We build robot cells for car plants. Masking tape for two-tone paint is still laid on the bodies by hand, and we want an active taping end effector that lays, presses and cuts it.

1. We need 100 a year at no more than EUR 12,000 each, with any tooling included in that price.
2. It bolts to an ISO 9409-1-50-4-M6 robot flange, as we use several makes of arm.
3. It presses the tape down with a set force of up to 100 N, in any attitude. It holds that force while the body is up to 30 mm out of place and the gap changes at up to 200 mm/s.
4. It takes tape from 12 to 25 mm wide. One edge is the paint line and must stay in the same place for every width. Our fitters change the width with hand tools.
5. The tape comes from a braked reel on our own accessory arm, which needs two M8 threads in faces at right angles. The reel reacts slowly, so the tool must take up at least 100 mm of tape under tension.
6. It cuts the tape, keeps the new end and starts the next strip without an operator.
7. Supplies are 24 V DC, at most 7.5 W, with RS-485 in the same M12 connector, and air at 6 bar, at times 7 bar.
8. The cell's stop cuts the 24 V. The drives must then go slack, the cutting edge must withdraw and the tape must stay threaded.
9. Without the reel, but with every motion at its limit, it stays within 400 x 330 x 260 mm. It weighs at most 7 kg, and one person lifts it to the robot.
10. It works among sanding dust.
11. Tape is threaded without tools. The cutting edge and any valves are reached with the tool on the robot. No lead inside the tool may fit the wrong socket.

**Design reasoning**

**What 100 N and 7.5 W allow**

The main load case is 100 N at the pressure roller, along the direction of approach, in any attitude. I expect about 4 kg to move with the roller, so with the tool pointing up the drive must give some 140 N.

An electric spindle is the first idea. But 100 N at 200 mm/s is 20 W before losses, and the supply gives 7.5 W. Air does the work instead, and electricity only steers it. A 25 mm bore has 491 mm², so 100 N needs 2.0 bar and 140 N needs 2.9 bar. The rod side has 412 mm² and pulls 140 N at 3.4 bar. A two-channel proportional valve sets both pressures. The controller takes off the weight, whose share along the slide changes with the attitude, so its board carries an accelerometer. I give the slide 35.5 mm of stroke. Polyurethane buffers on the guide rods end it, with the piston still 2 mm clear at both ends.

**Where the tape buffer goes**

The natural layout is a straight line: robot, contact slide, buffer, roller. The buffer's frame is 169 mm long over its cross plates. Put in line, it would bring the tool to about 520 mm, against 400 allowed. So I lay the buffer as a flat deck beside the contact slide, and the head stands on the same neck. The tool is then 352 mm long at full stroke.

The price is a lever. The tape's middle is 140 mm off the slide's axis, so 100 N makes 14 N m. Three 12 mm rods take it, each in two ball bushings with centres 46 mm apart: 14 / 0.046 = 304 N, or about 100 N per bushing, a quarter of an LM12UU's dynamic rating of some 410 N. Each rod bends with 4.7 N m, which is 28 MPa on 170 mm³ and 34 MPa where the M8 thread hollows it, little for hardened 100Cr6. At the neck joint the lever is 56.5 mm. The 5.65 N m there, over half the 15 mm thickness, pulls 750 N on two M5 screws that clamp with several kN each.

The dancer's slot runs 55 degrees off the slide's axis. Parallel to it, the deck would end 13 mm behind the robot's mounting face, beside the wrist. Turned, it ends 15 mm in front of that face.

**Storing tape without jerks**

A dancer roller moves 95 mm away from two guide rollers that stand 91 mm apart. Over the first 90 mm the leg to the second roller grows by 57 mm. The leg to the first crosses to that roller's inner side and takes up 79 mm with its wraps, so the store is about 135 mm. A spring would change its force over that travel. A rodless cylinder of 10 mm bore keeps 30 N and lets the user set the tension by air. The carriage runs on two 8 mm shafts in 45 mm long bushings, because the tape pulls 41 mm above them.

Tape tension is not constant, though. It is 30 N over the sum of the cosines of the two legs' angles to the slot: 16 N far out, 18 N in the middle, 24 N at 20 mm from home. A magnetic sensor reads the position, so the controller can lower the air pressure as the dancer comes home.

If the tape breaks, 30 N over 95 mm is 2.85 J. Two shock absorbers of 1.5 J each are to catch that, with only 5% in hand. The cylinder's peak of 35 N would give 3.3 J, so the controller limits the tension valve to 30 N. Where the slot points down, the dancer's own weight of about 3 N adds 0.3 J, and the controller lowers the limit to 28 N.

The guide rollers have a fixed flange below and an adjustable ring above. The flange keeps the paint line in place. A centre screw moves the ring from 12.5 to 25.5 mm over the flange, against a spring, with a hex key.

**Cutting, and finding the end again**

Two plates 18 mm apart carry the roller, the knife and the feed arm. The roller is a soft polyurethane tyre of 23 mm on an acetal hub. The knife is a toothed blade of hardened 420 steel, 26 mm wide. A bought cartridge cylinder pushes it 10 mm, and its spring pulls it back.

A motor-driven feed roller could bring up the new end, but it needs power and a second control loop. I use an arm that swings 26.4 degrees. It stands back during laying and cutting. Then it swings forward and puts the end, held by vacuum on a shoe, in front of the tyre. A 20 mm air cylinder with 8 mm of stroke turns it through a slotted yoke. At 130 N and a lever of 14.8 to 19.3 mm, that is 1.9 to 2.5 N m. Fixed 0.35 mm orifices slow the arm, and one of 0.3 mm slows the knife.

With the air off, something must still hold the tape. The idler on the arm turns on two one-way clutches of 0.18 N m each. At its 4.5 mm radius they hold 80 N, against about 50 N of tension at worst, with the dancer at home and its air not yet lowered.

**Making a hundred a year for the price**

A hundred a year does not carry dies or moulds inside EUR 12,000. The structural pieces are therefore milled from 6061 plate and bar, and the round ones are turned. The covers, the valve housing, the corner wall and the edge rings are sintered in PA12. A deck milled as one tray would turn most of a thick plate into chips. I make it from a floor and a lid of 2 mm 5052 sheet, laser-cut, with blocks and rails 33 mm high between them. The deck's rollers are 303 stainless, and the two guide rollers get a release coat, as the tape's adhesive runs on the first of them. The guide rods are hardened 100Cr6. The cylinders for dancer, feed arm and knife, the valves, ball bushings, bearings and the handle are catalogue parts.

**Lines to a moving deck**

The pressure valve sits in front of the rear plate, which does not move. The four small valves sit on a manifold under the deck, close to what they drive. One air hose and two leads cross to the deck in a slack loop, which then runs in spiral wrap; the purge hose hangs beside it. The purge air goes into the rubber bellows round the guides and leaves through a foam filter, so dust is pushed outward. The five sockets on the board differ in family or pin count, so no two leads can be swapped.

Three of the four deck valves are the same type, and plugs on them would fit one another. These valves therefore have fixed leads, crimped to the cores of the one lead that comes to them. The price is that a new valve must be crimped on, colour to colour. Two crossed cores would swap two valves, so after such a repair each valve is first switched singly, with hands clear of the head.

**Assembly and service**

The contact slide is built open, so that spanners reach the flats on the rods. Bellows, base with board, rear plate and robot flange follow. Deck and head are built apart and set on the neck, held by the same two M5 screws. The robot flange has open slots, because its M6 screws must enter from the side, between disc and rear plate.

One screw from the front frees the blade. Two from below open the valve hatch. A knob turned by hand draws the idler's pin for threading.

**Check against the brief**

- Price: not costed; parts, assembly and tooling for 100 a year must be summed against EUR 12,000 before release. Sheet deck, sintered covers, milled structure and three catalogue cylinders serve it.
- Robot flange: met, ISO 9409-1-50-4-M6, with four M6 slots on a 50 mm circle, a 31.5 mm spigot and a 6 mm pin hole.
- Force of 100 N: met by area, at up to 2.9 bar; accuracy to be tested. Travel: met, 35.5 mm. Following at 200 mm/s: to be tested with the real hoses.
- Tape of 12 to 25 mm: met at the guide rollers. The paint line with narrow tape is to be tested, because the idler's collars are set for 25 mm and hold only its lower edge.
- Reel arm: met, with two M8 threads in a block at the deck's rear wall. Tape store: met, about 135 mm.
- Cutting and restarting without an operator: to be tested with real tapes.
- Power: not shown yet. Valves and sensors draw 274 mA, or 6.6 W, which leaves 0.9 W for the board. Its 3.3 V supply can give 1.65 W, so the board's real draw has to be worked out and kept under 0.9 W. The valve still to come for the contact cylinder's throttles adds 42 mA, but the sum counts both valves of the feed arm, also 42 mA each, and only one of them is ever on, so it stays at 274 mA.
- Air at 7 bar: met for the contact cylinder, whose 3 mm wall sees 2.9 MPa against a yield strength of some 240 MPa, and whose three M3 screws take 115 N each, against a proof load of over 2 kN. The inlet rating of the bought valves is to be confirmed.
- Stop: met for drives, blade and tape. The valves vent, the spring withdraws the blade and the clutches hold the tape. Safe sinking of the slide is missed, as told below.
- Size: met, about 352 x 292 x 227 mm with all motions at their limits.
- Mass: estimated at 5.5 kg, perhaps 6.2 kg; to be weighed. A bow handle serves the lifting.
- Dust: to be tested.
- Threading, blade, deck valves and plugs: met. The deck valves have fixed leads, so the pressure valve's plug is the only one at a valve. The pressure valve is reached only with its housing off the rear plate, which is to be tried on the robot.

Some weak spots remain. The slide has no brake, so after a stop it can sink up to 35.5 mm under its own weight. With some 4 kg behind it, that can crush a finger, so before release the contact cylinder must be made to vent through throttles when the 24 V is off, and only then, as they would hinder the following at 200 mm/s. In work, air from one more 1 W valve must hold a way round them open. The throttles' bore, a way round them that is wide enough for 200 mm/s, and the room for both and for the valve have to be worked out. The model still lacks all three. The blade's edge passes 0.5 mm beyond the tyre's front, so the robot must tip the tool to cut clear of the paint; I plan on about 30 degrees. The dancer's speed after a tape break may pass the shock absorbers' 4 m/s: without losses, 30 N over 90 mm brings its 0.3 kg to about 4.2 m/s. Their 3 J also leaves only 2 to 5%. Absorbers for more speed and energy must therefore be fitted, and that needs a test.

design.py (build123d, millimetres) builds the pieces and their assembly, and ends with product, the parts list, where each made piece names the folder of its shop programs. Its other words: bodies: what moves as one, the first standing still; joins: how the copies of a body hold; joints: a tree, each at 0 in the pose drawn; holds_by: the pair that keeps a setting, or hand, or load; stops: copies that meet at the end of a range; loops: pins that close a linkage; followers: pushed along until they touch; springs: their two ends; cables: drawn only; order: each copy with the way it comes from, and how far; show: about six seconds of the product at work; stands: false if it is held, hung or bolted down; mounted: what a wall, door or bench holds; along: threaded on before the wire is fixed; part_of: the larger machine; carries: the load of its use; yearly: how many are made in a year; spec: the ratings, loads, sizes and flows of such a product; drives: what moves each axis; tools: tool points with their payload. Part 1 of 4:

FILE: design.py
"""Active taping end effector: a pneumatic contact flange, a tape buffer deck and a taping head."""
from math import cos, radians, sin, tan

from build123d import *


# ---------------------------------------------------------------- standard sizes
PITCH = {3: 0.5, 4: 0.7, 5: 0.8, 6: 1, 8: 1.25, 12: 1}  # M12 is fine pitch
CORE = {3: 2.5, 4: 3.3, 5: 4.2, 6: 5, 8: 6.8, 12: 11}
CLEAR = {3: 3.4, 4: 4.5, 5: 5.5, 6: 6.6, 8: 9}
CAP_HEAD = {3: (5.5, 2.5), 4: (7, 3), 5: (8.5, 4)}  # ISO 4762: head, key
BUTTON_HEAD = {3: (5.7, 2), 4: (7.6, 2.5), 6: (10.5, 4), 8: (14, 5)}  # ISO 7380: head, key
SUNK_HEAD = 2.24  # ISO 10642: head over thread diameter
POINT = tan(radians(20)) / 2  # height of a 140 degree drill point over its diameter
LEAD_IN, RUNNING, TIGHT = 0.4, 0.05, 0.02  # chamfer; play of a running fit; interference of a pressed pin or ring
DOWEL_D, DISC_DOWEL_D, POST_D, PANEL_HOLE = 4, 5, 7, 12.5
INSERT_HOLE, INSERT_L = 5.6, 8  # for heat-set M4 inserts with a 6.3 knurl
BARB_D, BARB_L, BARB_HEX = 2.4, 4, 2.5  # for hose 3 x 2
TAPE_Z, TAPE_W = 206, 25  # the widest tape; narrower tape keeps the same lower edge, which is the paint line


def polar(r, angle):
    return (r * cos(radians(angle)), r * sin(radians(angle)))


# ---------------------------------------------------------------- contact flange
# X runs from the front plate toward the robot; pairs are (y, height over the axis).
AXIS_Z = 66
STROKE = 35.5
FRONT_R, FRONT_T, FRONT_CHAMFER = 56, 15, 2
SHOULDER_H, NECK_W, NECK_H = 54, 38, 83.5
NECK_SCREWS = [(FRONT_T / 2, -12.5), (FRONT_T / 2, 12.5)]
NECK_DOWEL = (FRONT_T / 2, 0)
PURGE_Y, PURGE_H = 38, 28
ROD_R = 40
RODS = [polar(ROD_R, a) for a in (90, 210, 330)]
DISC_DOWELS = [polar(ROD_R, a) for a in (30, 150, 270)]
ROD_SCREW_SUNK = 2.5
DISC_D, DISC_RIM, DISC_SEAT_D, DISC_T = 114, 5, 110, 13
ROD_D, ROD_PLAY, ROD_SEAT, ROD_THREAD, ROD_FLATS, ROD_FLATS_L = 12, 0.02, 4, 15.5, 10, 7
CUP_D, CUP_FLOOR, CUP_HOLE = 16, 2.5, 8.4
BUFFER_D, BUFFER_T, STOP_WASHER_T, OVERTRAVEL = 18, 5, 1.6, 2  # buffers on the rods end the stroke, and the piston stays clear of both ends
BLOCK_T, BLOCK_LOBE_R, BLOCK_WAIST_R, BLOCK_SCREW_SUNK, BARREL_SCREW_SUNK = 22, 14.5, 22, 6, 4
TUBE_D, TUBE_L, LIP_T, LIP_D = 25, 78, 2, 13.5
BUSHING_D, BUSHING_L, BUSHING_SPACER_D, BUSHING_SPACER_WALL = 21, 30, 20, 2  # two LM12UU on each rod take the roller's moment as a couple
PILLARS = [polar(27.5, a) for a in (30, 150, 270)]
PILLAR_D, PILLAR_SEAT = 12, 2
BORE, BARREL_D, BARREL_FOOT_D, BARREL_FOOT, BARREL_FLOOR = 25, 31, 40, 19, 8
BARREL_SCREWS = [polar(16.5, a) for a in (90, 210, 330)]
GLAND_COLLAR_D, GLAND_COLLAR, GLAND_SPIGOT, GLAND_NOSE = 27, 2, 8, 4
PISTON_BODY, PISTON_BOSS, PISTON_ROD_D, PISTON_THREAD, PISTON_FLATS, PISTON_ROD_FLATS_Z = 16.5, 3, 10, 9, 8, 22
FRONT_PORT, PORT_FLAT, PORT_FLAT_W, REAR_PORT = 10.5, 18.5, 13, (4, -7)
SEAL_W, SEAL_ROOT_D, GLAND_GROOVE = 2.7, 21.7, 3  # groove for a static O-ring of 2 mm cord
LIP_SEAL_W, LIP_GROOVE_W, LIP_ROOT_D, ROD_SEAL_D, LIP_GROOVES = 2.8, 3.25, 19, 14, (1.5, 11.75)  # grooves for pneumatic lip seals
BAND_ROOT_D, BAND_W, BAND_GROOVE = 22, 4, 6.25
POT_AT, POT_NUT_SUNK = (30, 0), 6
BASE_X, BASE_D, BASE_T, BASE_SEAT_D, BASE_SEAT = 162, 117, 30, 112, 12
BASE_ROOM_D, BASE_FLOOR, BASE_BOSS_D, BASE_BOSS = 102, 8, 36, 6
LINE_X, WINDOW_W, SOCKET_ANGLE, SOCKET_L, SOCKET_SUNK, SOCKET_COLLAR = 179, 8, 180, 16, 2, 1.5
FILTER_ANGLE, FILTER_L, FILTER_SQUEEZE = 270, 60, 1  # the bellows breathes through a filter in the base's underside
HOSE_ANGLES, GROMMET_D = (200, 209), 6
SPACER_R, SPACER_ANGLES, SPACER_L = 36, (344, 104, 224), 12
BOARD_D, BOARD_T, BOARD_FLAT = 90, 1.6, 32
SOCKETS = {"J1": (0, 2), "J2": (-16, -2), "J3": (8, 1), "J4": (-8, 0), "J5": (30, -1)}
BAND_LOCK_ANGLE = 75
FOLDS, FOLD_PITCH, FOLD_ROOT_R, FOLD_CREST_R, BELLOWS_WALL, CUFF = 11, 11.5, 55.5, 66, 1.2, 2.5
BLOCK_X = FRONT_T + DISC_T + BUFFER_T
BLOCK_END = BLOCK_X + BLOCK_T
TUBE_X = BLOCK_X + LIP_T
BUSHING_GAP = TUBE_L - LIP_T - 2 * BUSHING_L
BUSHING_SPACER_L = BUSHING_GAP - 0.4
ROD_X = FRONT_T + DISC_T - ROD_SEAT
ROD_END = TUBE_X + TUBE_L + STROKE + BUFFER_T
ROD_L = ROD_END - ROD_X
PISTON_X = BLOCK_END + GLAND_SPIGOT + GLAND_NOSE + OVERTRAVEL + STROKE
PISTON_L = PISTON_BODY + PISTON_BOSS
BORE_DEPTH = PISTON_X + PISTON_L + OVERTRAVEL - BLOCK_END
BARREL_L = BORE_DEPTH + BARREL_FLOOR
REAR_X = BASE_X + BASE_T
BASE_FLOOR_X = REAR_X - BASE_FLOOR
BOARD_X = BASE_FLOOR_X - SPACER_L
SPACERS = [polar(SPACER_R, a) for a in SPACER_ANGLES]

# ---------------------------------------------------------------- robot side
FLANGE_D, FLANGE_PCD, PILOT_D, FLANGE_PIN_D = 63, 50, 31.5, 6  # ISO 9409-1-50-4-M6
# Four ISO 4017 M6x16 are laid into the open slots from the side, and tightened with a ring spanner between disc and rear plate.
FLANGE_H, FLANGE_DISC, FLANGE_NECK_D, PILOT_H, FLANGE_TURN = 20, 9.5, 34, 2, 74
FLANGE_SPIGOT_D, FLANGE_SPIGOT, FLANGE_SCREW_SEAT = 16, 5, 14.5  # the screws' heads stay under the mounting face
FLANGE_SCREWS = [polar(13, FLANGE_TURN + 90 * k) for k in range(4)]
FLANGE_DOWEL, FLANGE_DOWEL_IN = polar(13.5, FLANGE_TURN + 45), 6.5  # clocks the base to the flange
REAR_T, REAR_HALF, REAR_TAIL_HALF, REAR_TAPER = 3, 66, 42, (-40, -95)
REAR_EDGE_Y, EAR_BEND_Y, EAR_W, EAR_L, EAR_R = 32, 36, 20, 16, 4
TAIL_BEND_Y, TAIL_ANGLE, TAIL_L, TAIL_R = -141, 55, 38, 3
HANDLE_X, HANDLE_PITCH, HANDLE_H = 182, 117, 52
CONNECTOR_Y, SILENCER_Y = -100, -128
CONNECTOR_SCREWS = [(CONNECTOR_Y + u, v) for u in (-11.5, 11.5) for v in (-7.5, 7.5)]
HOUSING_SCREWS = [(-79, -42), (-79, 42)]
HOUSING_X, HOUSING_Y, HOUSING_WALL = 147, -82, 2.5
PRESSURE_VALVE_AT, PRESSURE_VALVE = (172, -113), (32, 36, 17)
PRESSURE_VALVE_SCREWS = [(0, -14), (0, 14)]
VALVE_OUTLETS, VALVE_OUTLET_H, VALVE_INLET, VALVE_EXHAUST, COLLET_H = (-5, 7), 9.5, (-8, 1), (-7.5, -13), 3
INLET_H = 5
UMBILICAL_A, UMBILICAL_B, UMBILICAL_H, UMBILICAL_D, UMBILICAL_HOLE = 159, 4.6, -24, 9.5, 12
THROTTLE_Y, THROTTLE_H, THROTTLE_PORT = -136, -6, 8.5

# ---------------------------------------------------------------- buffer deck
# Deck pairs are (along the dancer's slot, across it), from the dancer's home.
DECK_HOME, DECK_TURN = (57.5, -27), -55
FLOOR_Z, SHEET, DECK_GAP = AXIS_Z + NECK_H, 2, 33
INSIDE_Z = FLOOR_Z + SHEET
LID_Z = INSIDE_Z + DECK_GAP
TOP_Z = LID_Z + SHEET
DANCER_TRAVEL, SLOT_W = 95, 14
GUIDE_ROLLERS = [(-1.5, -45.5), (-1.5, 45.5)]
BOSS_R, DECK_END, END_WALL_T, END_NEAR, END_FAR = 19.4, 170.5, 10.5, -44, 54.5
RAIL_B, RAIL_T, RAIL_START, RAIL_SCREWS, RAIL_GROOVE = 39, 10, 18.5, (24, 95), (8, 4)
END_SCREWS = [(165, -RAIL_B), (165, RAIL_B)]
BRIDGE_LID_SCREWS = [(14, -39), (-15, -54.5)]
BRIDGE_FLOOR_SCREWS = [(14, -39), (13, -53), (-50.5, -7)]
BEARING_BLOCK_SCREWS = [(14, 39), (-15, 54.5)]
WALL_TURN, WALL_L = 104, 200
CORNERS = [(143, 87), (58, 87)]
CORNER_SCREWS = [(136.5, 81.5), (61.5, 81)]
DECK_POSTS = [(148.5, -18), (162, -18)]
BRACKET_T, BRACKET_W, BRACKET_H, BRACKET_FOOT = 1, 18, 17, (-6, 7.5)
BRACKET_HOLE_D, BRACKET_HOLES = 4, [(-4.5, 12), (4.5, 12)]
LID_HOLE = (127.5, -6)
REEL_TOP_SCREW, REEL_WALL_SCREW = (197, 30), 163  # along the rear wall, and in from it
REEL_FLOOR_SCREWS = [(174, 15), (186, 26)]
BULKHEADS = [(160.5, -31.5), (164, -47), (163, -66)]
DECK_DOWEL_D, DECK_DOWEL_L, DECK_DOWEL_IN = 3, 8, 6.2  # locate the walls and blocks on the floor
BRIDGE_DOWELS, BEARING_BLOCK_DOWELS, REEL_DOWELS = [(14, -46), (-57, -7)], [(-15, 39), (12, 52)], [(160, 15), (198, 26)]
RAIL_DOWELS, END_DOWELS, CORNER_PEGS = (84, 157), [(165, -20), (165, 20)], [(100, 81.5), (41, 50.5)]
KNIFE_HOSE, VACUUM_HOSE, FEED_HOSE_B, FLOOR_HOSE_B = (33, 33), (43, 33), 29, 52
CROSS_A, CROSS_T, CROSS_W, CROSS_H, CROSS_SCREW_B = (-23, 130), 8, 58, 27, 12
DANCER_AXIS_Z, DANCER_ROD_B, DANCER_ROD_D, DANCER_ROD_SEAT = 165, 23, 8, 5
SLIDER_A, SLIDER_L, SLIDER_W = 6, 38, 25
CARRIAGE_A, CARRIAGE_W, CARRIAGE_TOP, CARRIAGE_LOW, CARRIAGE_BUSHING_L = (-24, 24), 65, 19, 10, 45  # long bushings take the roller's moment
ABSORBER_B, ABSORBER_H, ABSORBER_D, ABSORBER_PITCH, ABSORBER_L = 19, 8.5, 6, 0.5, 25  # shock absorbers catch the dancer when the tape breaks or runs out
ABSORBER_STROKE, ABSORBER_RESERVE, ABSORBER_NOSE, ABSORBER_PISTON = 5, 0.5, 4, 2  # the slider meets its end cap before they bottom
MAGNET, MAGNET_A, MAGNET_H = 8, 18, 13.5  # gives the dancer's sensor about 4 mT, and stays inside its range
SLIDER_SCREWS = [(u, v) for u in (-13, 13) for v in (-9, 9)]
STUD_D, STUD_SEAT, DANCER_BEARING_Z, CARRIAGE_BUSHING_D = 11, 1.5, 200, 15
BEARING_D, BEARING_BORE, BEARING_W, BEARING_SHOULDER_D = 19, 8, 6, 16  # 698
WASHER_D, WASHER_T = STUD_D, 1.5  # clamps the dancer's inner rings on their face, opposite the stud's shoulder
ROLLER_D, ROLLER_H, ROLLER_FLANGE_D, ROLLER_FLANGE, DANCER_FLANGE_D = 24, 32, 34, 2, 29
ROLLER_Z = TAPE_Z - TAPE_W / 2 - ROLLER_FLANGE
ROLLER_BORE, ROLLER_FLOOR, SLIT_W, SLIT_END = 10, 5, 4, 7.5
SPRING_D, SPRING_WIRE = 8, 0.6
CLIP_D, CLIP_W, CLIP_T = 7.6, 0.9, 0.8  # groove and ring to DIN 471
ROLLER_TURNS = (175, 125)
RING_D, RING_H, RING_Z = 32, 6, 214
RING_RANGE = (-8, 5)  # for tape 12 to 25 wide
SENSOR_A, SENSOR_L, SENSOR_SCREWS, SENSOR_NOTCH = 19, 110, [(74, 4), (74, 10.5)], (139, -47.5)
COVER_A, COVER_B, COVER_H, COVER_STEP, COVER_WALL = (35, 156), (-44, 28), 37, 10, 2
COVER_WING, COVER_RINGS = (124, 46), (135, 154)
WRAP_D, WRAP_L, WRAP_PITCH, WRAP_CURL, WRAP_BACK = 14, 90, 14, 21, 4
WRAP_AT, WRAP_LEAN, WRAP_TURN = (39, -59, 88), 56, 62
HATCH_A, HATCH_B, HATCH_SCREWS = (47, 127), (-39, 11), [(41, -27), (150, -27)]
COVER_SCREWS = HATCH_SCREWS + [(74.5, 22), (108.5, 22)]
MANIFOLD_AT, MANIFOLD = (86.5, -23), (79, 24, 14)
STATIONS, VALVE_SCREW_B, MANIFOLD_SCREWS = (-25, -8, 9, 26), 9, [(-12, 3), (22, 3)]
GALLERY_B, OUTLET_B, OUTLET_A, VALVE_H, EJECTOR_A, EJECTOR_L = -4, 3, 4.5, 16, -33, 24
KNIFE_STATION, KNIFE_ORIFICE = 1, 0.3  # the knife's air is metered in
FEED_STATIONS, FEED_ORIFICE = (2, 3), 0.35  # the feed cylinder's air is metered in and out, so that it also starts gently when vented

# ---------------------------------------------------------------- taping head
PLATE_T, HEAD_GAP = 8.5, 18
GAP_Z = TAPE_Z - HEAD_GAP / 2
HEAD_Z = GAP_Z - PLATE_T
HEAD_TOP = GAP_Z + HEAD_GAP + PLATE_T
HEAD_OUTLINE = [(2.5, -39.5, 4), (81, 15.5, 3), (30, 50, 4), (22, 45, 4), (13.5, 36, 4), (13.5, 19.4, 4.5), (3.5, 19.4, 4.5), (3.5, 46, 4),
                (9.5, 53.5, 3), (-25, 70, 4), (-42, 58, 10), (-53, 41, 10), (-53, 8, 2.5), (-73, 8, 6), (-78.5, -3, 8), (-66, -18.5, 5), (-34, -18.5, 6)]
HEAD_CHAMFER, NOSE_RELIEF, CHEEK_RELIEF = 0.8, 5, 2.5
HEAD_POSTS = [(2.5, -33), (73, 15.8), (30, 43.5)]
PRESS_AT, PRESS_D, PRESS_L, HUB_D, PIN_D = (-69, 0), 23, 27, 12, 8
HUB_BORE, TYRE_BORE, PIVOT_BUSH_D, HEAD_POST_D, TAPE_POST_D = 8.1, 11.5, 10, 5, 12
HEAD_POST_SEAT, ROLLER_PIN_SEAT = 2, 0.8
SPARE_HOLE = (-62, -11)
PIVOT, TAIL_POST, ARM_POST, TAPE_POST, SHOE_SCREW = (-11, 26), (8, 32.5), (-42, 69), (-41, 85), (-71, 45)
CHEEK_T, ARM_SPAN, ARM_SWING = 3, 30.4, 26.4
ARM_Z = TAPE_Z - ARM_SPAN / 2
RAMP_AT, RAMP_TURN, TENON = (-60, 62), 45, (9, 7)
SIGHT_SLOT_AT, SIGHT_SLOT = (14, 7), (10, 1.6)
SHOE_BACK, SOLE = -67.5, [(-79.7, 51, 12), (-80.5, 34, 4)]  # the sole aims the tape's end just outside the tyre
SUCTION_Y, SUCTION_H, SUCTION_W, SUCTION_FLOOR = (38.5, 50.8), (5.7, 11.7), 2, -78.8  # under the narrowest tape
IDLER_AT, IDLER_D, IDLER_COLLAR_D, IDLER_TRACK, IDLER_CONE = (14, 1.5), 9, 10.6, TAPE_W + 0.6, 1.6
IDLER_L, IDLER_PIN_D, IDLER_PIN_L, IDLER_SEAT, CLUTCH_D, CLUTCH_L = ARM_SPAN - 0.6, 3, 40, 2, 6.5, 8  # HFL0308
KNOB_D, KNOB_H, KNOB_BOSS_D, KNOB_BOSS, KNOB_RELIEF = 12, 4.5, 9.2, 3, 1.2
KNIFE_GUIDE_X, CARTRIDGE_THREAD, KNIFE_Y, KNIFE_STROKE = -46, 14, 27.5, 10  # the cylinder pushes in line with the blade
KNIFE_PIN_Y, KNIFE_PIN_L, KNIFE_BUSH_D, KNIFE_BUSH_L, KNIFE_ROD_END = 38, 35, 5.5, 6, 5
KNIFE_GUIDE_SCREWS = [(-36, 19), (-41, 44)]
KNIFE_NOSE_X, KNIFE_ARM_X, KNIFE_BACK_X, CARRIER_Y, BLADE_Y, BLADE_SCREW_Y = -66, -56.5, -47.5, 12.7, 26, 20
BLADE_T, BLADE_L, BLADE_FOOT, BLADE_W, BLADE_BEND, BLADE_BEVEL, BLADE_HOLE_D = 0.6, 5, 12.2, 26, 1, 20, 4.5
BLADE_TEETH, BLADE_TOOTH, BLADE_LIP_Y = 10, 1.6, 13.7  # the lip keeps the blade square
FEED_BORE, FEED_BACK, FEED_STROKE, FEED_SCREW_B, FEED_NOSE, FEED_PISTON = 20, 26, 8, 12.5, 8, 5
FEED_W, FEED_T, FEED_L, FEED_PORTS = 30, 25, 25, (-4.5, -16.5)
YOKE_L, YOKE_T, YOKE_SLOT = 15, 7, (-4.75, 0.25)
FEED_SUNK = (FEED_T - HEAD_GAP) / 2

# ---------------------------------------------------------------- frames
SUB = Mode.SUBTRACT
UP, DOWN = (Align.CENTER, Align.CENTER, Align.MIN), (Align.CENTER, Align.CENTER, Align.MAX)
FLIP = Rot(180, 0, 0)
STANCE = Rot(0, 0, 90)


def aim(origin, z_dir, x_dir=None):
    return Location(Plane(origin, x_dir=x_dir, z_dir=z_dir))


def point(frame, *at):
    return tuple((frame * Pos(*at)).position)


def way(frame, *direction):
    return tuple(Vector(point(frame, *direction)) - frame.position)


def plan(frame, u, v, *radius):
    return (*point(frame, u, v)[:2], *radius)


AXIAL = aim((0, 0, AXIS_Z), (1, 0, 0), (0, 1, 0))
DECK = Pos(*DECK_HOME) * Rot(0, 0, DECK_TURN)
WALL = Pos(*plan(DECK, DECK_END, END_FAR)) * Rot(0, 0, WALL_TURN)
RAMP = Pos(*RAMP_AT) * Rot(0, 0, RAMP_TURN)
FEED = Pos(*TAIL_POST) * Rot(0, 0, DECK_TURN)
TAIL = Pos(TAIL_BEND_Y, 0, -REAR_T) * Rot(0, -TAIL_ANGLE, 0) * Pos(0, 0, REAR_T)  # inner face of the rear plate's bent end
REAR = AXIAL * Pos(0, 0, REAR_X)
AIR_INLET = REAR * TAIL * Pos(-TAIL_L / 2, INLET_H, 0)
UNDER_MANIFOLD = DECK * Pos(*MANIFOLD_AT, FLOOR_Z - MANIFOLD[2])
WRAP = DECK * Pos(*WRAP_AT) * Rot(0, WRAP_LEAN, 0) * Rot(0, 0, WRAP_TURN)
HEAD_HOSES = [KNIFE_HOSE, VACUUM_HOSE, *[plan(FEED, FEED_BACK - z, FEED_HOSE_B) for z in FEED_PORTS]]
FLOOR_HOSES = [(MANIFOLD_AT[0] + a, FLOOR_HOSE_B) for a in (STATIONS[-1] + OUTLET_A, EJECTOR_A)]


# ---------------------------------------------------------------- features
def outline(*corners):
    """A polygon through (x, y) or (x, y, corner radius)."""
    with BuildSketch(mode=Mode.PRIVATE) as sketch:
        points = [c[:2] for c in corners]
        turning = sum(p[0] * q[1] - p[1] * q[0] for p, q in zip(points, points[1:] + points[:1]))
        Polygon(*(points if turning > 0 else points[::-1]), align=None)
        for corner in corners:
            if len(corner) == 3:
                fillet(sketch.vertices().sort_by_distance((*corner[:2], 0))[0], corner[2])
    return sketch.sketch


def turned(*corners, mode=Mode.ADD):
    """Revolves a half section of (radius, z) about Z."""
    revolve(Plane.XZ * outline(*corners), Axis.Z, mode=mode)


def bored(d, depth):
    Cylinder(d / 2, depth, align=DOWN, mode=SUB)


def seat(d, depth):
    """A fitted bore with a lead-in."""
    bored(d, depth)
    Cone(d / 2, d / 2 + LEAD_IN, LEAD_IN, align=DOWN, mode=SUB)


def drilled(d, depth):
    bored(d, depth)
    with Locations((0, 0, -depth)):
        Cone(0, d / 2, d * POINT, align=DOWN, mode=SUB)


def tapped(d, depth):
    """A blind thread over a core hole that runs three pitches deeper."""
    bored(d, depth)
    drilled(CORE[d], depth + 3 * PITCH[d])


def dowelled(d, depth):
    seat(d, depth)
    drilled(round(d - 0.2, 1), depth + 1)


def countersunk(d, depth, sunk=0):
    r = SUNK_HEAD * d / 2 + sunk
    bored(CLEAR[d], depth)
    Cone(CLEAR[d] / 2, r, r - CLEAR[d] / 2, align=DOWN, mode=SUB)


def on_top(z, *places):
    return [Pos(*p, z) for p in places]


def below(z, *places):
    return [Pos(*p, z) * FLIP for p in places]


def hexagon(across, z, height, mode=Mode.ADD):
    corners = [polar(across / 2 / cos(radians(30)), 60 * k) for k in range(6)]
    extrude(Pos(0, 0, z) * outline(*corners), height, mode=mode)


def spanner_flats(across, middle, length):
    with Locations(*[Rot(0, 0, a) * Pos(across / 2, 0, middle) for a in (0, 180)]):
        Box(across, 2 * across, length, align=(Align.MIN, Align.CENTER, Align.CENTER), mode=SUB)


def deck_dowels(*places):
    with Locations(*places):
        dowelled(DECK_DOWEL_D - TIGHT, DECK_DOWEL_IN)


def insert_holes(*places):
    with Locations(*places):
        bored(INSERT_HOLE, INSERT_L + 1.5)


def push_in(d, depth=6):
    """The socket for a hose of that diameter."""
    bored(d, depth)


def on_deck(places):
    return [plan(DECK, *p) for p in places]


def post(d, length, thread, depth):
    """A round post, tapped at both ends."""
    with BuildPart() as part:
        Cylinder(d / 2, length, align=UP)
        chamfer(part.edges().filter_by(GeomType.CIRCLE), 0.3)
        with Locations(Pos(0, 0, length), FLIP):
            tapped(thread, depth)
    return part.part


# ---------------------------------------------------------------- contact flange
def make_front_plate():
    half = NECK_W / 2
    with BuildPart() as part:
        with BuildSketch():
            Circle(FRONT_R)
            Rectangle(2 * FRONT_R, SHOULDER_H, align=(Align.CENTER, Align.MIN))
        extrude(amount=FRONT_T)
        chamfer(part.edges().group_by(Axis.Z)[0].sort_by(Axis.Y)[:-3], FRONT_CHAMFER)
        root = half + 10
        extrude(outline((root, SHOULDER_H - 1), (root, SHOULDER_H), (half, SHOULDER_H, 6.5), (half, NECK_H),
                        (-half, NECK_H), (-half, SHOULDER_H, 6.5), (-root, SHOULDER_H), (-root, SHOULDER_H - 1)), FRONT_T)
        with Locations(*below(0, *RODS)):
            countersunk(8, FRONT_T, ROD_SCREW_SUNK)
        with Locations(*on_top(FRONT_T, *DISC_DOWELS)):
            seat(DISC_DOWEL_D + TIGHT, FRONT_T)
        with Locations(*[aim((y, NECK_H, x), (0, 1, 0)) for x, y in NECK_SCREWS]):
            tapped(5, 14)
        with Locations(aim((0, NECK_H, FRONT_T / 2), (0, 1, 0))):
            dowelled(DOWEL_D - TIGHT, 6)
        with Locations((0, 0, FRONT_T)):
            bored(54, FRONT_T - 4)
        # Purge air enters the bellows through one shoulder; the other's port is blind in this build.
        with Locations(*[aim((y, SHOULDER_H, FRONT_T / 2), (0, 1, 0)) for y in (-PURGE_Y, PURGE_Y)]):
            bored(5, 6)
            drilled(CORE[5], SHOULDER_H - PURGE_H + 2)
        with Locations((-PURGE_Y, PURGE_H, FRONT_T)):
            bored(3.4, FRONT_T / 2)
    return part.part


def make_tool_disc():
    with BuildPart() as part:
        Cylinder(DISC_D / 2, DISC_RIM, align=UP)
        Cylinder(DISC_SEAT_D / 2, DISC_T, align=UP)
        chamfer(part.edges().group_by(Axis.Z)[-1], 1)
        with Locations(*on_top(DISC_T, *[polar(35, a) for a in (60, 120, 180, 240, 300)])):
            bored(21, DISC_T - 3)
        turned((10, 3), (22.5, 3), (22.5, DISC_T), (10, DISC_T), mode=SUB)
        with Locations(*on_top(DISC_T, *RODS)):
            seat(CUP_D, ROD_SEAT + CUP_FLOOR)
            bored(CLEAR[8], DISC_T)
        with Locations((0, 0, DISC_T)):
            seat(PISTON_ROD_D + 0.5, ROD_SEAT)
        with Locations(FLIP):
            countersunk(6, DISC_T, 0.2)
        with Locations(*below(0, *DISC_DOWELS)):
            dowelled(DISC_DOWEL_D - TIGHT, 6)
        with Locations((-PURGE_Y, PURGE_H, DISC_T)):
            bored(3.4, DISC_T)
        with Locations(*below(0, POT_AT)):
            bored(11, POT_NUT_SUNK)
            bored(CLEAR[4], DISC_T)
    return part.part


def make_rod_cup():
    """Locates a guide rod, and spreads its screw's load over the aluminium disc."""
    r, bore, top = (CUP_D + TIGHT) / 2, ROD_D / 2, CUP_FLOOR + ROD_SEAT
    with BuildPart() as part:
        turned((CUP_HOLE / 2, 0), (r - LEAD_IN, 0), (r, LEAD_IN), (r, top), (bore + LEAD_IN, top), (bore, top - LEAD_IN), (bore, CUP_FLOOR), (CUP_HOLE / 2, CUP_FLOOR))
    return part.part


def make_guide_rod():
    with BuildPart() as part:
        Cylinder((ROD_D - ROD_PLAY) / 2, ROD_L, align=UP)
        chamfer(part.edges().filter_by(GeomType.CIRCLE), LEAD_IN)
        spanner_flats(ROD_FLATS, ROD_L, 2 * ROD_FLATS_L)
        with Locations(FLIP):
            tapped(8, ROD_THREAD)
        with Locations((0, 0, ROD_L)):
            tapped(6, 12)
    return part.part


def make_bushing_tube():
    r, bore = TUBE_D / 2 - 0.015, BUSHING_D / 2
    with BuildPart() as part:
        turned((bore + LEAD_IN, 0), (r - LEAD_IN, 0), (r, LEAD_IN), (r, TUBE_L), (LIP_D / 2, TUBE_L), (LIP_D / 2, TUBE_L - LIP_T), (bore, TUBE_L - LIP_T), (bore, LEAD_IN))
    return part.part


def make_bushing_spacer():
    return make_sleeve(BUSHING_SPACER_D - 2 * BUSHING_SPACER_WALL, BUSHING_SPACER_D, BUSHING_SPACER_L)


def make_guide_block():
    corners = [polar(ROD_R if k % 2 else BLOCK_WAIST_R, 30 + 60 * k) for k in range(6)]
    with BuildPart() as part:
        with BuildSketch():
            Polygon(*corners, align=None)
            offset(amount=BLOCK_LOBE_R)
        extrude(amount=BLOCK_T)
        with Locations(*on_top(BLOCK_T, *RODS)):
            seat(TUBE_D, BLOCK_T - LIP_T)
            bored(LIP_D, BLOCK_T)
        with Locations((0, 0, BLOCK_T)):
            seat(GLAND_COLLAR_D, GLAND_COLLAR)
            bored(PISTON_ROD_D + 0.5, BLOCK_T)
        with Locations(*on_top(BLOCK_T, *PILLARS)):
            seat(PILLAR_D, PILLAR_SEAT)
            bored(CLEAR[5], BLOCK_T)
        with Locations(*below(0, *PILLARS)):
            bored(10, BLOCK_SCREW_SUNK)
        with Locations(*below(0, *BARREL_SCREWS)):
            bored(6.5, BARREL_SCREW_SUNK)
            bored(CLEAR[3], BLOCK_T)
        with Locations(*on_top(BLOCK_T, POT_AT)):
            bored(8, 10)
            bored(CORE[8], BLOCK_T)
    return part.part


def make_pillar():
    """Both ends bottom in their seats, with the whole face."""
    length, r, end = BASE_FLOOR_X - BLOCK_END + 2 * PILLAR_SEAT, (PILLAR_D - RUNNING) / 2, PILLAR_SEAT + 1
    side = [(0, 0), (r - 0.3, 0), (r, 0.3), (r, end), (PILLAR_D / 2, end + 0.5)]
    with BuildPart() as part:
        turned(*side, *[(radius, length - z) for radius, z in side[::-1]])
        with Locations((0, 0, length)):
            tapped(6, 12.5)
        with Locations(FLIP):
            tapped(5, 12.5)
    return part.part


def barrel_blank():
    with BuildPart() as part:
        Cylinder(BARREL_FOOT_D / 2, BARREL_FOOT, align=UP)
        Cylinder(BARREL_D / 2, BARREL_L, align=UP)
        chamfer(part.edges().filter_by(GeomType.CIRCLE), 0.5)
        turned((0, 0), (BORE / 2 + 0.5, 0), (BORE / 2, 1.5), (BORE / 2, BORE_DEPTH), (0, BORE_DEPTH), mode=SUB)
    return part.part


def make_cylinder_barrel():
    blank = barrel_blank()
    with BuildPart() as part:
        add(blank)
        with Locations((-PORT_FLAT, 0, FRONT_PORT)):
            Box(5, BARREL_FOOT_D, PORT_FLAT_W, align=(Align.MAX, Align.CENTER, Align.CENTER), mode=SUB)
        with Locations(aim((-PORT_FLAT, 0, FRONT_PORT), (-1, 0, 0))):
            bored(5, 8)
        with Locations(*on_top(BARREL_L, REAR_PORT)):
            bored(5, BARREL_L - BORE_DEPTH)
        with Locations(*below(0, *BARREL_SCREWS)):
            tapped(3, 8)
    return part.part


def groove(r, root_d, z, width):
    return [(r, z), (root_d / 2, z), (root_d / 2, z + width), (r, z + width)]


def make_rod_gland():
    r, end, bore = BORE / 2 - 0.02, GLAND_SPIGOT + GLAND_NOSE, PISTON_ROD_D / 2
    collar, recess, floor = GLAND_COLLAR_D / 2 - 0.02, ROD_SEAL_D / 2, LIP_GROOVE_W - GLAND_COLLAR
    with BuildPart() as part:
        turned((recess, 0.3 - GLAND_COLLAR), (recess + 0.3, -GLAND_COLLAR), (collar - 0.3, -GLAND_COLLAR), (collar, 0.3 - GLAND_COLLAR), (collar, 0), (r, 0),
               *groove(r, SEAL_ROOT_D, GLAND_GROOVE, SEAL_W), (r, GLAND_SPIGOT - 0.5), (r - 0.5, GLAND_SPIGOT), (9, GLAND_SPIGOT), (9, end),
               (bore + LEAD_IN, end), (bore, end - LEAD_IN), (bore, floor), (recess, floor))
    return part.part


def make_piston():
    """Runs on its guide band, between two lip seals."""
    r, (front, rear) = BORE / 2 - 0.2, LIP_GROOVES
    with BuildPart() as part:
        turned((0, 0), (r - 0.5, 0), (r, 0.5), *groove(r, LIP_ROOT_D, front, LIP_GROOVE_W), *groove(r, BAND_ROOT_D, BAND_GROOVE, BAND_W), *groove(r, LIP_ROOT_D, rear, LIP_GROOVE_W),
               (r, PISTON_BODY - 0.5), (r - 0.5, PISTON_BODY), (5.5, PISTON_BODY), (5.5, PISTON_L), (0, PISTON_L))
        spanner_flats(PISTON_FLATS, PISTON_L, 2 * PISTON_BOSS)
        with Locations(FLIP):
            tapped(6, PISTON_THREAD + 1.5)
    return part.part


def make_piston_rod():
    r, length = (PISTON_ROD_D - RUNNING) / 2, PISTON_X - ROD_X
    end = length + PISTON_THREAD
    with BuildPart() as part:
        turned((0, 0), (r - 0.5, 0), (r, 1.5), (r, length - 0.3), (r - 0.3, length), (2.3, length), (2.3, length + 1.5), (3, length + 1.5), (3, end - 0.7), (2.3, end), (0, end))
        spanner_flats(PISTON_FLATS, PISTON_ROD_FLATS_Z, PISTON_FLATS)
        with Locations(FLIP):
            tapped(6, 13)
    return part.part


def on_rim(angle, sunk=0):
    """On the base's rim, with z outward and x round it."""
    return aim((*polar(BASE_D / 2 - sunk, angle), LINE_X - BASE_X), (*polar(1, angle), 0), (*polar(1, angle + 90), 0))


BASE_WINDOWS = [(SOCKET_ANGLE, SOCKET_L, WINDOW_W + 2 * SOCKET_COLLAR, SOCKET_SUNK), (SOCKET_ANGLE, SOCKET_L, WINDOW_W, 10), (FILTER_ANGLE, FILTER_L, WINDOW_W, 22)]


def make_base():
    floor = BASE_T - BASE_FLOOR
    with BuildPart() as part:
        turned((BASE_ROOM_D / 2, 0), (BASE_SEAT_D / 2 - 1, 0), (BASE_SEAT_D / 2, 1), (BASE_SEAT_D / 2, BASE_SEAT), (BASE_D / 2, BASE_SEAT), (BASE_D / 2, BASE_T),
               (0, BASE_T), (0, floor - BASE_BOSS), (BASE_BOSS_D / 2, floor - BASE_BOSS), (BASE_BOSS_D / 2, floor), (BASE_ROOM_D / 2, floor))
        with Locations((0, 0, BASE_T)):
            seat(FLANGE_SPIGOT_D, FLANGE_SPIGOT - REAR_T + 0.5)
        with Locations(*on_top(BASE_T, *FLANGE_SCREWS)):
            bored(5, BASE_FLOOR + BASE_BOSS)
        with Locations(*below(floor, *PILLARS)):
            seat(PILLAR_D, PILLAR_SEAT)
        with Locations(*on_top(BASE_T, FLANGE_DOWEL)):
            dowelled(DOWEL_D + TIGHT, FLANGE_DOWEL_IN + 0.5)
        with Locations(*on_top(BASE_T, *PILLARS)):
            countersunk(6, BASE_FLOOR, 0.2)
        with Locations(*on_top(BASE_T, *SPACERS)):
            countersunk(3, BASE_FLOOR, 0.2)
        for angle, length, width, depth in BASE_WINDOWS:
            with BuildSketch(Plane(on_rim(angle))):
                SlotCenterToCenter(length, width)
            extrude(amount=-depth, mode=SUB)
        with Locations(*[on_rim(a) for a in HOSE_ANGLES]):
            bored(GROMMET_D, 10)
    return part.part


def make_bellows():
    first, end = FRONT_T + DISC_T + 1, BASE_X + BASE_SEAT
    roots = [first + k * FOLD_PITCH for k in range(FOLDS + 1)]
    outer, inner = [], []
    for x in roots[:-1]:
        outer += [(FOLD_ROOT_R + CUFF - 0.5, x), (FOLD_CREST_R + 1.5, x + FOLD_PITCH / 2, 3.6)]
        inner += [(FOLD_ROOT_R - 0.4, x), (FOLD_CREST_R - 0.9, x + FOLD_PITCH / 2, 3.6 - BELLOWS_WALL)]
    with BuildPart() as part:
        turned((DISC_SEAT_D / 2 + CUFF, first - 1), *outer, (FOLD_ROOT_R + CUFF - 0.5, roots[-1]), (BASE_SEAT_D / 2 + CUFF, roots[-1] + 2), (BASE_SEAT_D / 2 + CUFF, end),
               (BASE_SEAT_D / 2, end), (BASE_SEAT_D / 2, roots[-1] + 2), (FOLD_ROOT_R - 0.4, roots[-1]), *inner[::-1], (DISC_SEAT_D / 2, first - 1))
    return part.part


def make_control_board():
    with BuildPart() as part:
        with BuildSketch():
            Circle(BOARD_D / 2)
            with Locations((-BOARD_FLAT, 0)):
                Rectangle(BOARD_D, BOARD_D, align=(Align.MAX, Align.CENTER), mode=SUB)
            for u, v in PILLARS:
                SlotCenterPoint((1.5 * u, -1.5 * v), (u, -v), PILLAR_D + 2, mode=SUB)
            with Locations(*[(u, -v) for u, v in SPACERS]):
                Circle(1.6, mode=SUB)
        extrude(amount=BOARD_T)
    return part.part


# ---------------------------------------------------------------- robot side
def flange_blank():
    spigot, pilot, rim = FLANGE_SPIGOT_D / 2 - 0.02, PILOT_D / 2 - 0.01, FLANGE_D / 2
    neck, top = FLANGE_H - FLANGE_DISC, FLANGE_H + PILOT_H
    with BuildPart() as part:
        turned((0, -FLANGE_SPIGOT), (spigot - 0.5, -FLANGE_SPIGOT), (spigot, 0.5 - FLANGE_SPIGOT), (spigot, 0), (FLANGE_NECK_D / 2, 0), (FLANGE_NECK_D / 2, neck),
               (rim - 1, neck), (rim, neck + 1), (rim, FLANGE_H - 1), (rim - 1, FLANGE_H), (pilot, FLANGE_H), (pilot, top - 0.5), (pilot - 0.5, top), (0, top))
    return part.part


def make_robot_flange():
    blank = flange_blank()
    with BuildPart() as part:
        add(blank)
        with BuildSketch(Plane.XY.offset(FLANGE_H)):
            with PolarLocations(FLANGE_PCD / 2 + 5, 4, FLANGE_TURN):
                SlotCenterToCenter(10, CLEAR[6])
        extrude(amount=-FLANGE_DISC, mode=SUB)
        with Locations(*on_top(FLANGE_H, polar(FLANGE_PCD / 2, FLANGE_TURN - 135))):
            seat(FLANGE_PIN_D, FLANGE_DISC)
        with Locations(*on_top(FLANGE_H + PILOT_H, *FLANGE_SCREWS)):
            bored(9.5, FLANGE_H + PILOT_H - FLANGE_SCREW_SEAT)
            bored(CLEAR[5], FLANGE_H + PILOT_H)
        with Locations(*below(0, FLANGE_DOWEL)):
            dowelled(DOWEL_D - TIGHT, FLANGE_DOWEL_IN)
    return part.part


def make_rear_plate():
    ear_in = REAR_HALF - EAR_W
    side = [(REAR_EDGE_Y, ear_in, 2), (EAR_BEND_Y, ear_in), (EAR_BEND_Y, REAR_HALF), (REAR_TAPER[0], REAR_HALF, 20), (REAR_TAPER[1], REAR_TAIL_HALF, 20), (TAIL_BEND_Y, REAR_TAIL_HALF)]
    ear = Pos(EAR_BEND_Y, 0, -REAR_T) * Rot(0, 90, 0) * Pos(0, 0, REAR_T)
    with BuildPart() as part:
        extrude(outline(*side, *[(c[0], -c[1], *c[2:]) for c in side[::-1]]), REAR_T)
        ends = part.faces().filter_by(Axis.X).group_by(Axis.X)
        revolve(ends[-1], Axis((EAR_BEND_Y, 0, -REAR_T), (0, 1, 0)), 90)
        revolve(ends[0], Axis((TAIL_BEND_Y, 0, -REAR_T), (0, -1, 0)), TAIL_ANGLE)
        for s in (-1, 1):
            extrude(ear * outline((0, s * ear_in), (EAR_L, s * ear_in, EAR_R), (EAR_L, s * REAR_HALF, EAR_R), (0, s * REAR_HALF)), REAR_T)
            with Locations(ear * Pos(REAR_X - REAR_T - HANDLE_X, s * HANDLE_PITCH / 2, REAR_T)):
                bored(CLEAR[6], REAR_T)
        extrude(TAIL * outline((0, -REAR_TAIL_HALF), (0, REAR_TAIL_HALF), (-TAIL_L, REAR_TAIL_HALF, TAIL_R), (-TAIL_L, -REAR_TAIL_HALF, TAIL_R)), REAR_T)
        with Locations(TAIL * Pos(-TAIL_L / 2, INLET_H, REAR_T), *on_top(REAR_T, (CONNECTOR_Y, 0), (SILENCER_Y, 0))):
            bored(PANEL_HOLE, REAR_T)
        for d, places in ((FLANGE_SPIGOT_D + 0.5, [(0, 0)]), (CLEAR[5], FLANGE_SCREWS), (CLEAR[4], HOUSING_SCREWS + [FLANGE_DOWEL]), (CLEAR[3], CONNECTOR_SCREWS)):
            with Locations(*on_top(REAR_T, *places)):
                bored(d, REAR_T)
    return part.part


def make_valve_housing():
    """Open toward the rear plate and its bent end, which close it."""
    w, h = HOUSING_WALL, REAR_TAIL_HALF

    def tail(along, inward):
        return point(REAR * TAIL, -along, 0, -inward)[:2]

    with BuildPart() as part:
        extrude(outline((REAR_X, HOUSING_Y), (HOUSING_X + 8, HOUSING_Y, 4), (HOUSING_X, HOUSING_Y - 8, 4), (HOUSING_X, -147, 5), tail(TAIL_L - 0.5, 0.3), tail(0, 0.3), (REAR_X, TAIL_BEND_Y + 1)), h, both=True)
        extrude(outline((REAR_X + 1, HOUSING_Y - w), (HOUSING_X + 9, HOUSING_Y - w), (HOUSING_X + w, HOUSING_Y - 9), (HOUSING_X + w, -146.2, 3), tail(TAIL_L - 0.5 - w, -1), tail(-3, -1)), h - w, both=True, mode=SUB)
        bosses = [aim((REAR_X, y, z), (1, 0, 0)) for y, z in HOUSING_SCREWS]
        with Locations(*bosses):
            Cylinder(5.5, 11, align=DOWN)
        insert_holes(*bosses)
        with Locations((173, HOUSING_Y, -8)):
            Box(28, 3 * w, 52, mode=SUB)  # way to the contact flange
        with Locations(aim((HOUSING_X, THROTTLE_Y, THROTTLE_H), (-1, 0, 0))):
            bored(8.5, w + 0.5)
        with Locations(DECK * aim((UMBILICAL_A, 0, UMBILICAL_H), (0, -1, 0))):
            bored(UMBILICAL_HOLE, 9)
        with Locations(*[Pos(*PRESSURE_VALVE_AT) * p for p in below(-h, *PRESSURE_VALVE_SCREWS)]):
            bored(CLEAR[3], w)
    return part.part


# ---------------------------------------------------------------- buffer deck
BOSS_B = GUIDE_ROLLERS[0][1] - BOSS_R
BOSS_CORNER = (0, plan(DECK, *GUIDE_ROLLERS[0])[1] - BOSS_R * tan(radians(90 + DECK_TURN) / 2))
BRIDGE_END = RAIL_START - 0.5
PAD_END, PAD_FAR = -31, 16.6
RAIL_PLACES = [(a, b) for b in (-RAIL_B, RAIL_B) for a in RAIL_SCREWS]
CROSS_SCREWS = [(a, b) for a in (CROSS_A[0] - CROSS_T / 2, CROSS_A[1] + CROSS_T / 2) for b in (-CROSS_SCREW_B, CROSS_SCREW_B)]
LID_SCREWS = on_deck(RAIL_PLACES + END_SCREWS + BRIDGE_LID_SCREWS + BEARING_BLOCK_SCREWS) + CORNER_SCREWS + DECK_POSTS[1:]
FLOOR_SCREWS = (on_deck(RAIL_PLACES + END_SCREWS + BRIDGE_FLOOR_SCREWS + BEARING_BLOCK_SCREWS)
                + [plan(WALL, *p) for p in REEL_FLOOR_SCREWS] + CORNER_SCREWS + DECK_POSTS[1:])
DECK_DOWELS = (on_deck(BRIDGE_DOWELS + BEARING_BLOCK_DOWELS + END_DOWELS + [(a, b) for b in (-RAIL_B, RAIL_B) for a in RAIL_DOWELS])
               + [plan(WALL, *p) for p in REEL_DOWELS])
MANIFOLD_PLACES = on_deck([(MANIFOLD_AT[0] + u, MANIFOLD_AT[1] + v) for u, v in MANIFOLD_SCREWS])


def bearing_pocket(height):
    seat(BEARING_D, 2 * BEARING_W)
    bored(BEARING_SHOULDER_D, height)


def make_bridge():
    """Joins the neck, the deck and the head, and carries the near guide roller."""
    top, pad = LID_Z - FLOOR_Z, HEAD_Z - FLOOR_Z
    clear_b = -CARRIAGE_W / 2 - 1
    with BuildPart() as part:
        extrude(outline((0, NECK_W / 2), (*BOSS_CORNER, BOSS_R), plan(DECK, BRIDGE_END, BOSS_B, 14), plan(DECK, BRIDGE_END, clear_b, 1), plan(DECK, -26.3, clear_b, 7),
                        (FRONT_T, 0, 7), (28, 8, 4), (28, NECK_W / 2, 4)), top)
        with Locations((0, PAD_END, 0)):
            Box(FRONT_T, PAD_FAR - PAD_END, pad, align=Align.MIN)
        with Locations((FRONT_T, 0, 0)):
            Box(50, 200, SHEET, align=(Align.MIN, Align.CENTER, Align.MIN), mode=SUB)
        with Locations(*on_top(top, plan(DECK, *GUIDE_ROLLERS[0]))):
            bearing_pocket(top)
        with Locations(*on_top(top, *on_deck(BRIDGE_LID_SCREWS)), *below(SHEET, *on_deck(BRIDGE_FLOOR_SCREWS))):
            tapped(4, 9.5)
        with Locations(*on_top(pad, *NECK_SCREWS)):
            bored(CLEAR[5], pad)
        with Locations(*on_top(pad, NECK_DOWEL)):
            dowelled(DOWEL_D - TIGHT, 6.5)
        with Locations(*below(0, NECK_DOWEL)):
            dowelled(DOWEL_D + TIGHT, 6.5)
        deck_dowels(*below(SHEET, *on_deck(BRIDGE_DOWELS)))
    return part.part


def make_deck_lid():
    with BuildPart() as part:
        extrude(outline((0.5, PAD_END - 0.3), (0.5, BOSS_CORNER[1] - 1.5, BOSS_R), plan(DECK, DECK_END, END_NEAR - 1, 1), plan(WALL, 0, 0, 1), plan(WALL, WALL_L, 0),
                        (*CORNERS[0], 2), (*CORNERS[1], 2), (FRONT_T + 0.3, NECK_W / 2 + 1), (FRONT_T + 0.3, PAD_END - 0.3)), SHEET)
        with BuildSketch():
            with Locations(DECK * Pos(DANCER_TRAVEL / 2, 0)):
                SlotCenterToCenter(DANCER_TRAVEL + 2, SLOT_W)
            for d, places in ((CLEAR[4], LID_SCREWS + DECK_POSTS[:1]), (BEARING_SHOULDER_D, on_deck(GUIDE_ROLLERS)), (5, [LID_HOLE]), (GROMMET_D, HEAD_HOSES), (CLEAR[8], [plan(WALL, *REEL_TOP_SCREW)])):
                with Locations(*places):
                    Circle(d / 2)
        extrude(amount=SHEET, mode=SUB)
    return part.part


def floor_sketch():
    """The flat part of the deck's floor, up to the bend of the rear wall."""
    edge, bend = FRONT_T + 0.3, 2 * SHEET
    shape = outline((edge, -73.3), plan(DECK, DECK_END, END_NEAR - 1, 1), plan(WALL, -1.5, bend), plan(WALL, WALL_L - 2, bend), plan(WALL, WALL_L - 2, bend + 2, 0.9), plan(WALL, WALL_L + 0.5, bend + 2, 0.9),
                    plan(WALL, WALL_L + 0.5, 0), (*CORNERS[0], 2), (*CORNERS[1], 2), (edge, NECK_W / 2 + 1))
    with BuildSketch() as sketch:
        add(shape)
        for d, places in ((CLEAR[4], FLOOR_SCREWS + DECK_POSTS[:1] + MANIFOLD_PLACES + on_deck(COVER_SCREWS + CROSS_SCREWS)), (BEARING_SHOULDER_D, on_deck(GUIDE_ROLLERS)),
                          (DECK_DOWEL_D + 0.3, DECK_DOWELS + CORNER_PEGS), (GROMMET_D, on_deck(FLOOR_HOSES)), (8.5, BULKHEADS), (7, on_deck([SENSOR_NOTCH]))):
            with Locations(*places):
                Circle(d / 2, mode=SUB)
    return sketch.sketch


WALL_H = SHEET + DECK_GAP - 0.3

def make_deck_floor():
    flat = floor_sketch()
    with BuildPart() as part:
        extrude(flat, SHEET)
        with BuildSketch(Plane(WALL * Plane.YZ.location)):
            with Locations((2 * SHEET, 2 * SHEET)):
                Circle(2 * SHEET)
                Circle(SHEET, mode=SUB)
            Rectangle(2 * SHEET, 2 * SHEET, align=Align.MIN, mode=Mode.INTERSECT)
            with Locations((0, 2 * SHEET)):
                Rectangle(SHEET, WALL_H - 2 * SHEET, align=Align.MIN)
        extrude(amount=WALL_L - 2)
        with Locations(WALL * aim((REEL_WALL_SCREW, 0, SHEET + DECK_GAP / 2), (0, -1, 0))):
            bored(CLEAR[8], SHEET)
    return part.part


def make_side_rail():
    length = DECK_END - END_WALL_T - RAIL_START - 0.2
    with BuildPart() as part:
        with Locations((RAIL_START, 0, 0)):
            Box(length, RAIL_T, DECK_GAP, align=(Align.MIN, Align.CENTER, Align.MIN))
        with Locations((RAIL_START, -RAIL_T / 2, DECK_GAP / 2 + 2)):
            Box(length, RAIL_GROOVE[1], RAIL_GROOVE[0], align=(Align.MIN, Align.MIN, Align.CENTER), mode=SUB)
        for start, end in ((30, 69), (101, 154)):  # pockets on the inner side
            extrude(Plane.XZ.offset(-RAIL_T / 2) * outline((start, 3, 5.5), (end, 3, 5.5), (end, DECK_GAP - 3, 5.5), (start, DECK_GAP - 3, 5.5)), 4, mode=SUB)
        places = [(a, 0) for a in RAIL_SCREWS]
        with Locations(*on_top(DECK_GAP, *places), *below(0, *places)):
            tapped(4, 7.2)
        dowels = [(a, 0) for a in RAIL_DOWELS]
        deck_dowels(*on_top(DECK_GAP, *dowels), *below(0, *dowels))
        with Locations(*[aim((a, -RAIL_T / 2, z), (0, -1, 0)) for a, z in SENSOR_SCREWS]):
            bored(3, RAIL_T)
    return part.part


def make_end_wall():
    inner = DECK_END - END_WALL_T
    with BuildPart() as part:
        extrude(outline((inner, END_NEAR), (DECK_END, END_NEAR), (DECK_END, END_FAR - 4.5), (inner, END_FAR - 4.5)), DECK_GAP)
        with Locations(*on_top(DECK_GAP, *END_SCREWS), *below(0, *END_SCREWS)):
            tapped(4, 9.5)
        deck_dowels(*below(0, *END_DOWELS))
    return part.part


def make_corner_wall():
    (x0, y), (x1, _) = CORNERS
    with BuildPart() as part:
        extrude(outline(plan(WALL, WALL_L - 1.5, 0), (x0, y, 2), (x1, y, 2), (FRONT_T + 0.3, NECK_W / 2 + 1), (FRONT_T + 3.8, NECK_W / 2 + 1),
                        (x1 + 1.6, y - 3), (x0 - 2.1, y - 3), plan(WALL, WALL_L - 1.5, 3)), DECK_GAP)
        with Locations(*CORNER_SCREWS):
            Cylinder(5, DECK_GAP, align=UP)
        with Locations(*on_top(DECK_GAP, *CORNER_SCREWS)):
            bored(INSERT_HOLE, DECK_GAP)
        with Locations(*CORNER_PEGS):
            Cylinder(3.5, 3, align=UP)
            Cone(DECK_DOWEL_D / 2 - 0.4, DECK_DOWEL_D / 2 - 0.1, DECK_DOWEL_L - DECK_DOWEL_IN, align=DOWN)
    return part.part


def make_bearing_block():
    near = CARRIAGE_W / 2 + 1
    with BuildPart() as part:
        extrude(outline((-20, near, 3), (BRIDGE_END, near, 3), (BRIDGE_END, 59, 10), (-20, 59, 3)), DECK_GAP)
        with Locations(*on_top(DECK_GAP, GUIDE_ROLLERS[1])):
            bearing_pocket(DECK_GAP)
        with Locations(*on_top(DECK_GAP, *BEARING_BLOCK_SCREWS), *below(0, *BEARING_BLOCK_SCREWS)):
            tapped(4, 9.5)
        deck_dowels(*below(0, *BEARING_BLOCK_DOWELS))
    return part.part


def make_reel_block():  # its two M8 threads take the accessory arm with the braked reel
    with BuildPart() as part:
        extrude(outline((154, SHEET), (174, SHEET), (205, 24, 4), (205, 38, 4), (186, 38, 4), (154, 22, 4)), DECK_GAP)
        with Locations((150, 0, 0)):
            Box(60, 2 * SHEET + 0.5, SHEET + 0.5, align=Align.MIN, mode=SUB)
        with Locations(*on_top(DECK_GAP, REEL_TOP_SCREW), aim((REEL_WALL_SCREW, SHEET, DECK_GAP / 2), (0, -1, 0))):
            tapped(8, 16)
        with Locations(*below(0, *REEL_FLOOR_SCREWS)):
            tapped(4, 9.5)
        deck_dowels(*below(0, *REEL_DOWELS))
    return part.part


def make_deck_post():
    return post(POST_D, DECK_GAP, 4, 9.5)


def make_hose_bracket():
    """An anchor for cable ties under the deck."""
    t, (back, front) = BRACKET_T, BRACKET_FOOT
    with BuildPart() as part:
        extrude(Plane.XZ * outline((back, 0), (front, 0, 2 * t), (front, BRACKET_H), (front - t, BRACKET_H), (front - t, t, t), (back, t)), BRACKET_W / 2, both=True)
        with Locations((0, 0, t)):
            bored(CLEAR[4], t)
        with Locations(*[aim((front, y, z), (1, 0, 0)) for y, z in BRACKET_HOLES]):
            bored(BRACKET_HOLE_D, t)
    return part.part


def make_cross_plate():
    """Tapped alike in and along both long edges, so that either may stand on the deck's floor."""
    with BuildPart() as part:
        Box(CROSS_W, CROSS_H, CROSS_T, align=DOWN)
        bored(10.5, CROSS_T)
        with Locations((-DANCER_ROD_B, 0), (DANCER_ROD_B, 0)):
            seat(DANCER_ROD_D, DANCER_ROD_SEAT)
            bored(4.5, CROSS_T)
        with GridLocations(2 * ABSORBER_B, 2 * ABSORBER_H, 2, 2):
            bored(ABSORBER_D, CROSS_T)
        with Locations(*[aim((b, s * CROSS_H / 2, -CROSS_T / 2), (0, s, 0)) for b in (-CROSS_SCREW_B, CROSS_SCREW_B) for s in (-1, 1)]):
            tapped(4, 9.5)
    return part.part


def make_carriage():
    half, saddle, (back, front) = CARRIAGE_W / 2, SLIDER_W / 2, CARRIAGE_A
    with BuildPart() as part:
        extrude(Plane.YZ.offset(back) * outline((-half, -CARRIAGE_LOW, 3), (-saddle - 1, -CARRIAGE_LOW), (-saddle - 1, saddle), (saddle + 1, saddle), (saddle + 1, -CARRIAGE_LOW),
                                   (half, -CARRIAGE_LOW, 3), (half, CARRIAGE_TOP), (-half, CARRIAGE_TOP)), front - back)
        with Locations(*[aim((front, b, 0), (1, 0, 0)) for b in (-DANCER_ROD_B, DANCER_ROD_B)]):
            seat(CARRIAGE_BUSHING_D, front + CARRIAGE_BUSHING_L / 2)  # LM8LUU
            bored(10.5, front - back)
        with Locations((-SLIDER_A, 0, CARRIAGE_TOP)):
            seat(STUD_D, STUD_SEAT)
        with Locations(*below(saddle, (-SLIDER_A, 0))):
            countersunk(4, CARRIAGE_TOP - saddle, 0.2)
        with Locations(*on_top(CARRIAGE_TOP, *SLIDER_SCREWS)):
            countersunk(3, CARRIAGE_TOP - saddle)
        with Locations(aim((MAGNET_A, -half, MAGNET_H), (0, -1, 0))):
            drilled(MAGNET + 0.1, MAGNET)
    return part.part


STUD_Z = DANCER_AXIS_Z + CARRIAGE_TOP - STUD_SEAT
JOURNAL = 2 * BEARING_W - 0.2


def make_dancer_stud():
    shoulder, r, j = DANCER_BEARING_Z - STUD_Z, STUD_D / 2 - 0.02, BEARING_BORE / 2
    top = shoulder + JOURNAL
    with BuildPart() as part:
        turned((0, 0), (r - LEAD_IN, 0), (r, LEAD_IN), (r, shoulder), (j, shoulder), (j, top - LEAD_IN), (j - LEAD_IN, top), (0, top))
        with Locations(Pos(0, 0, top), FLIP):
            tapped(4, 8.5)
    return part.part
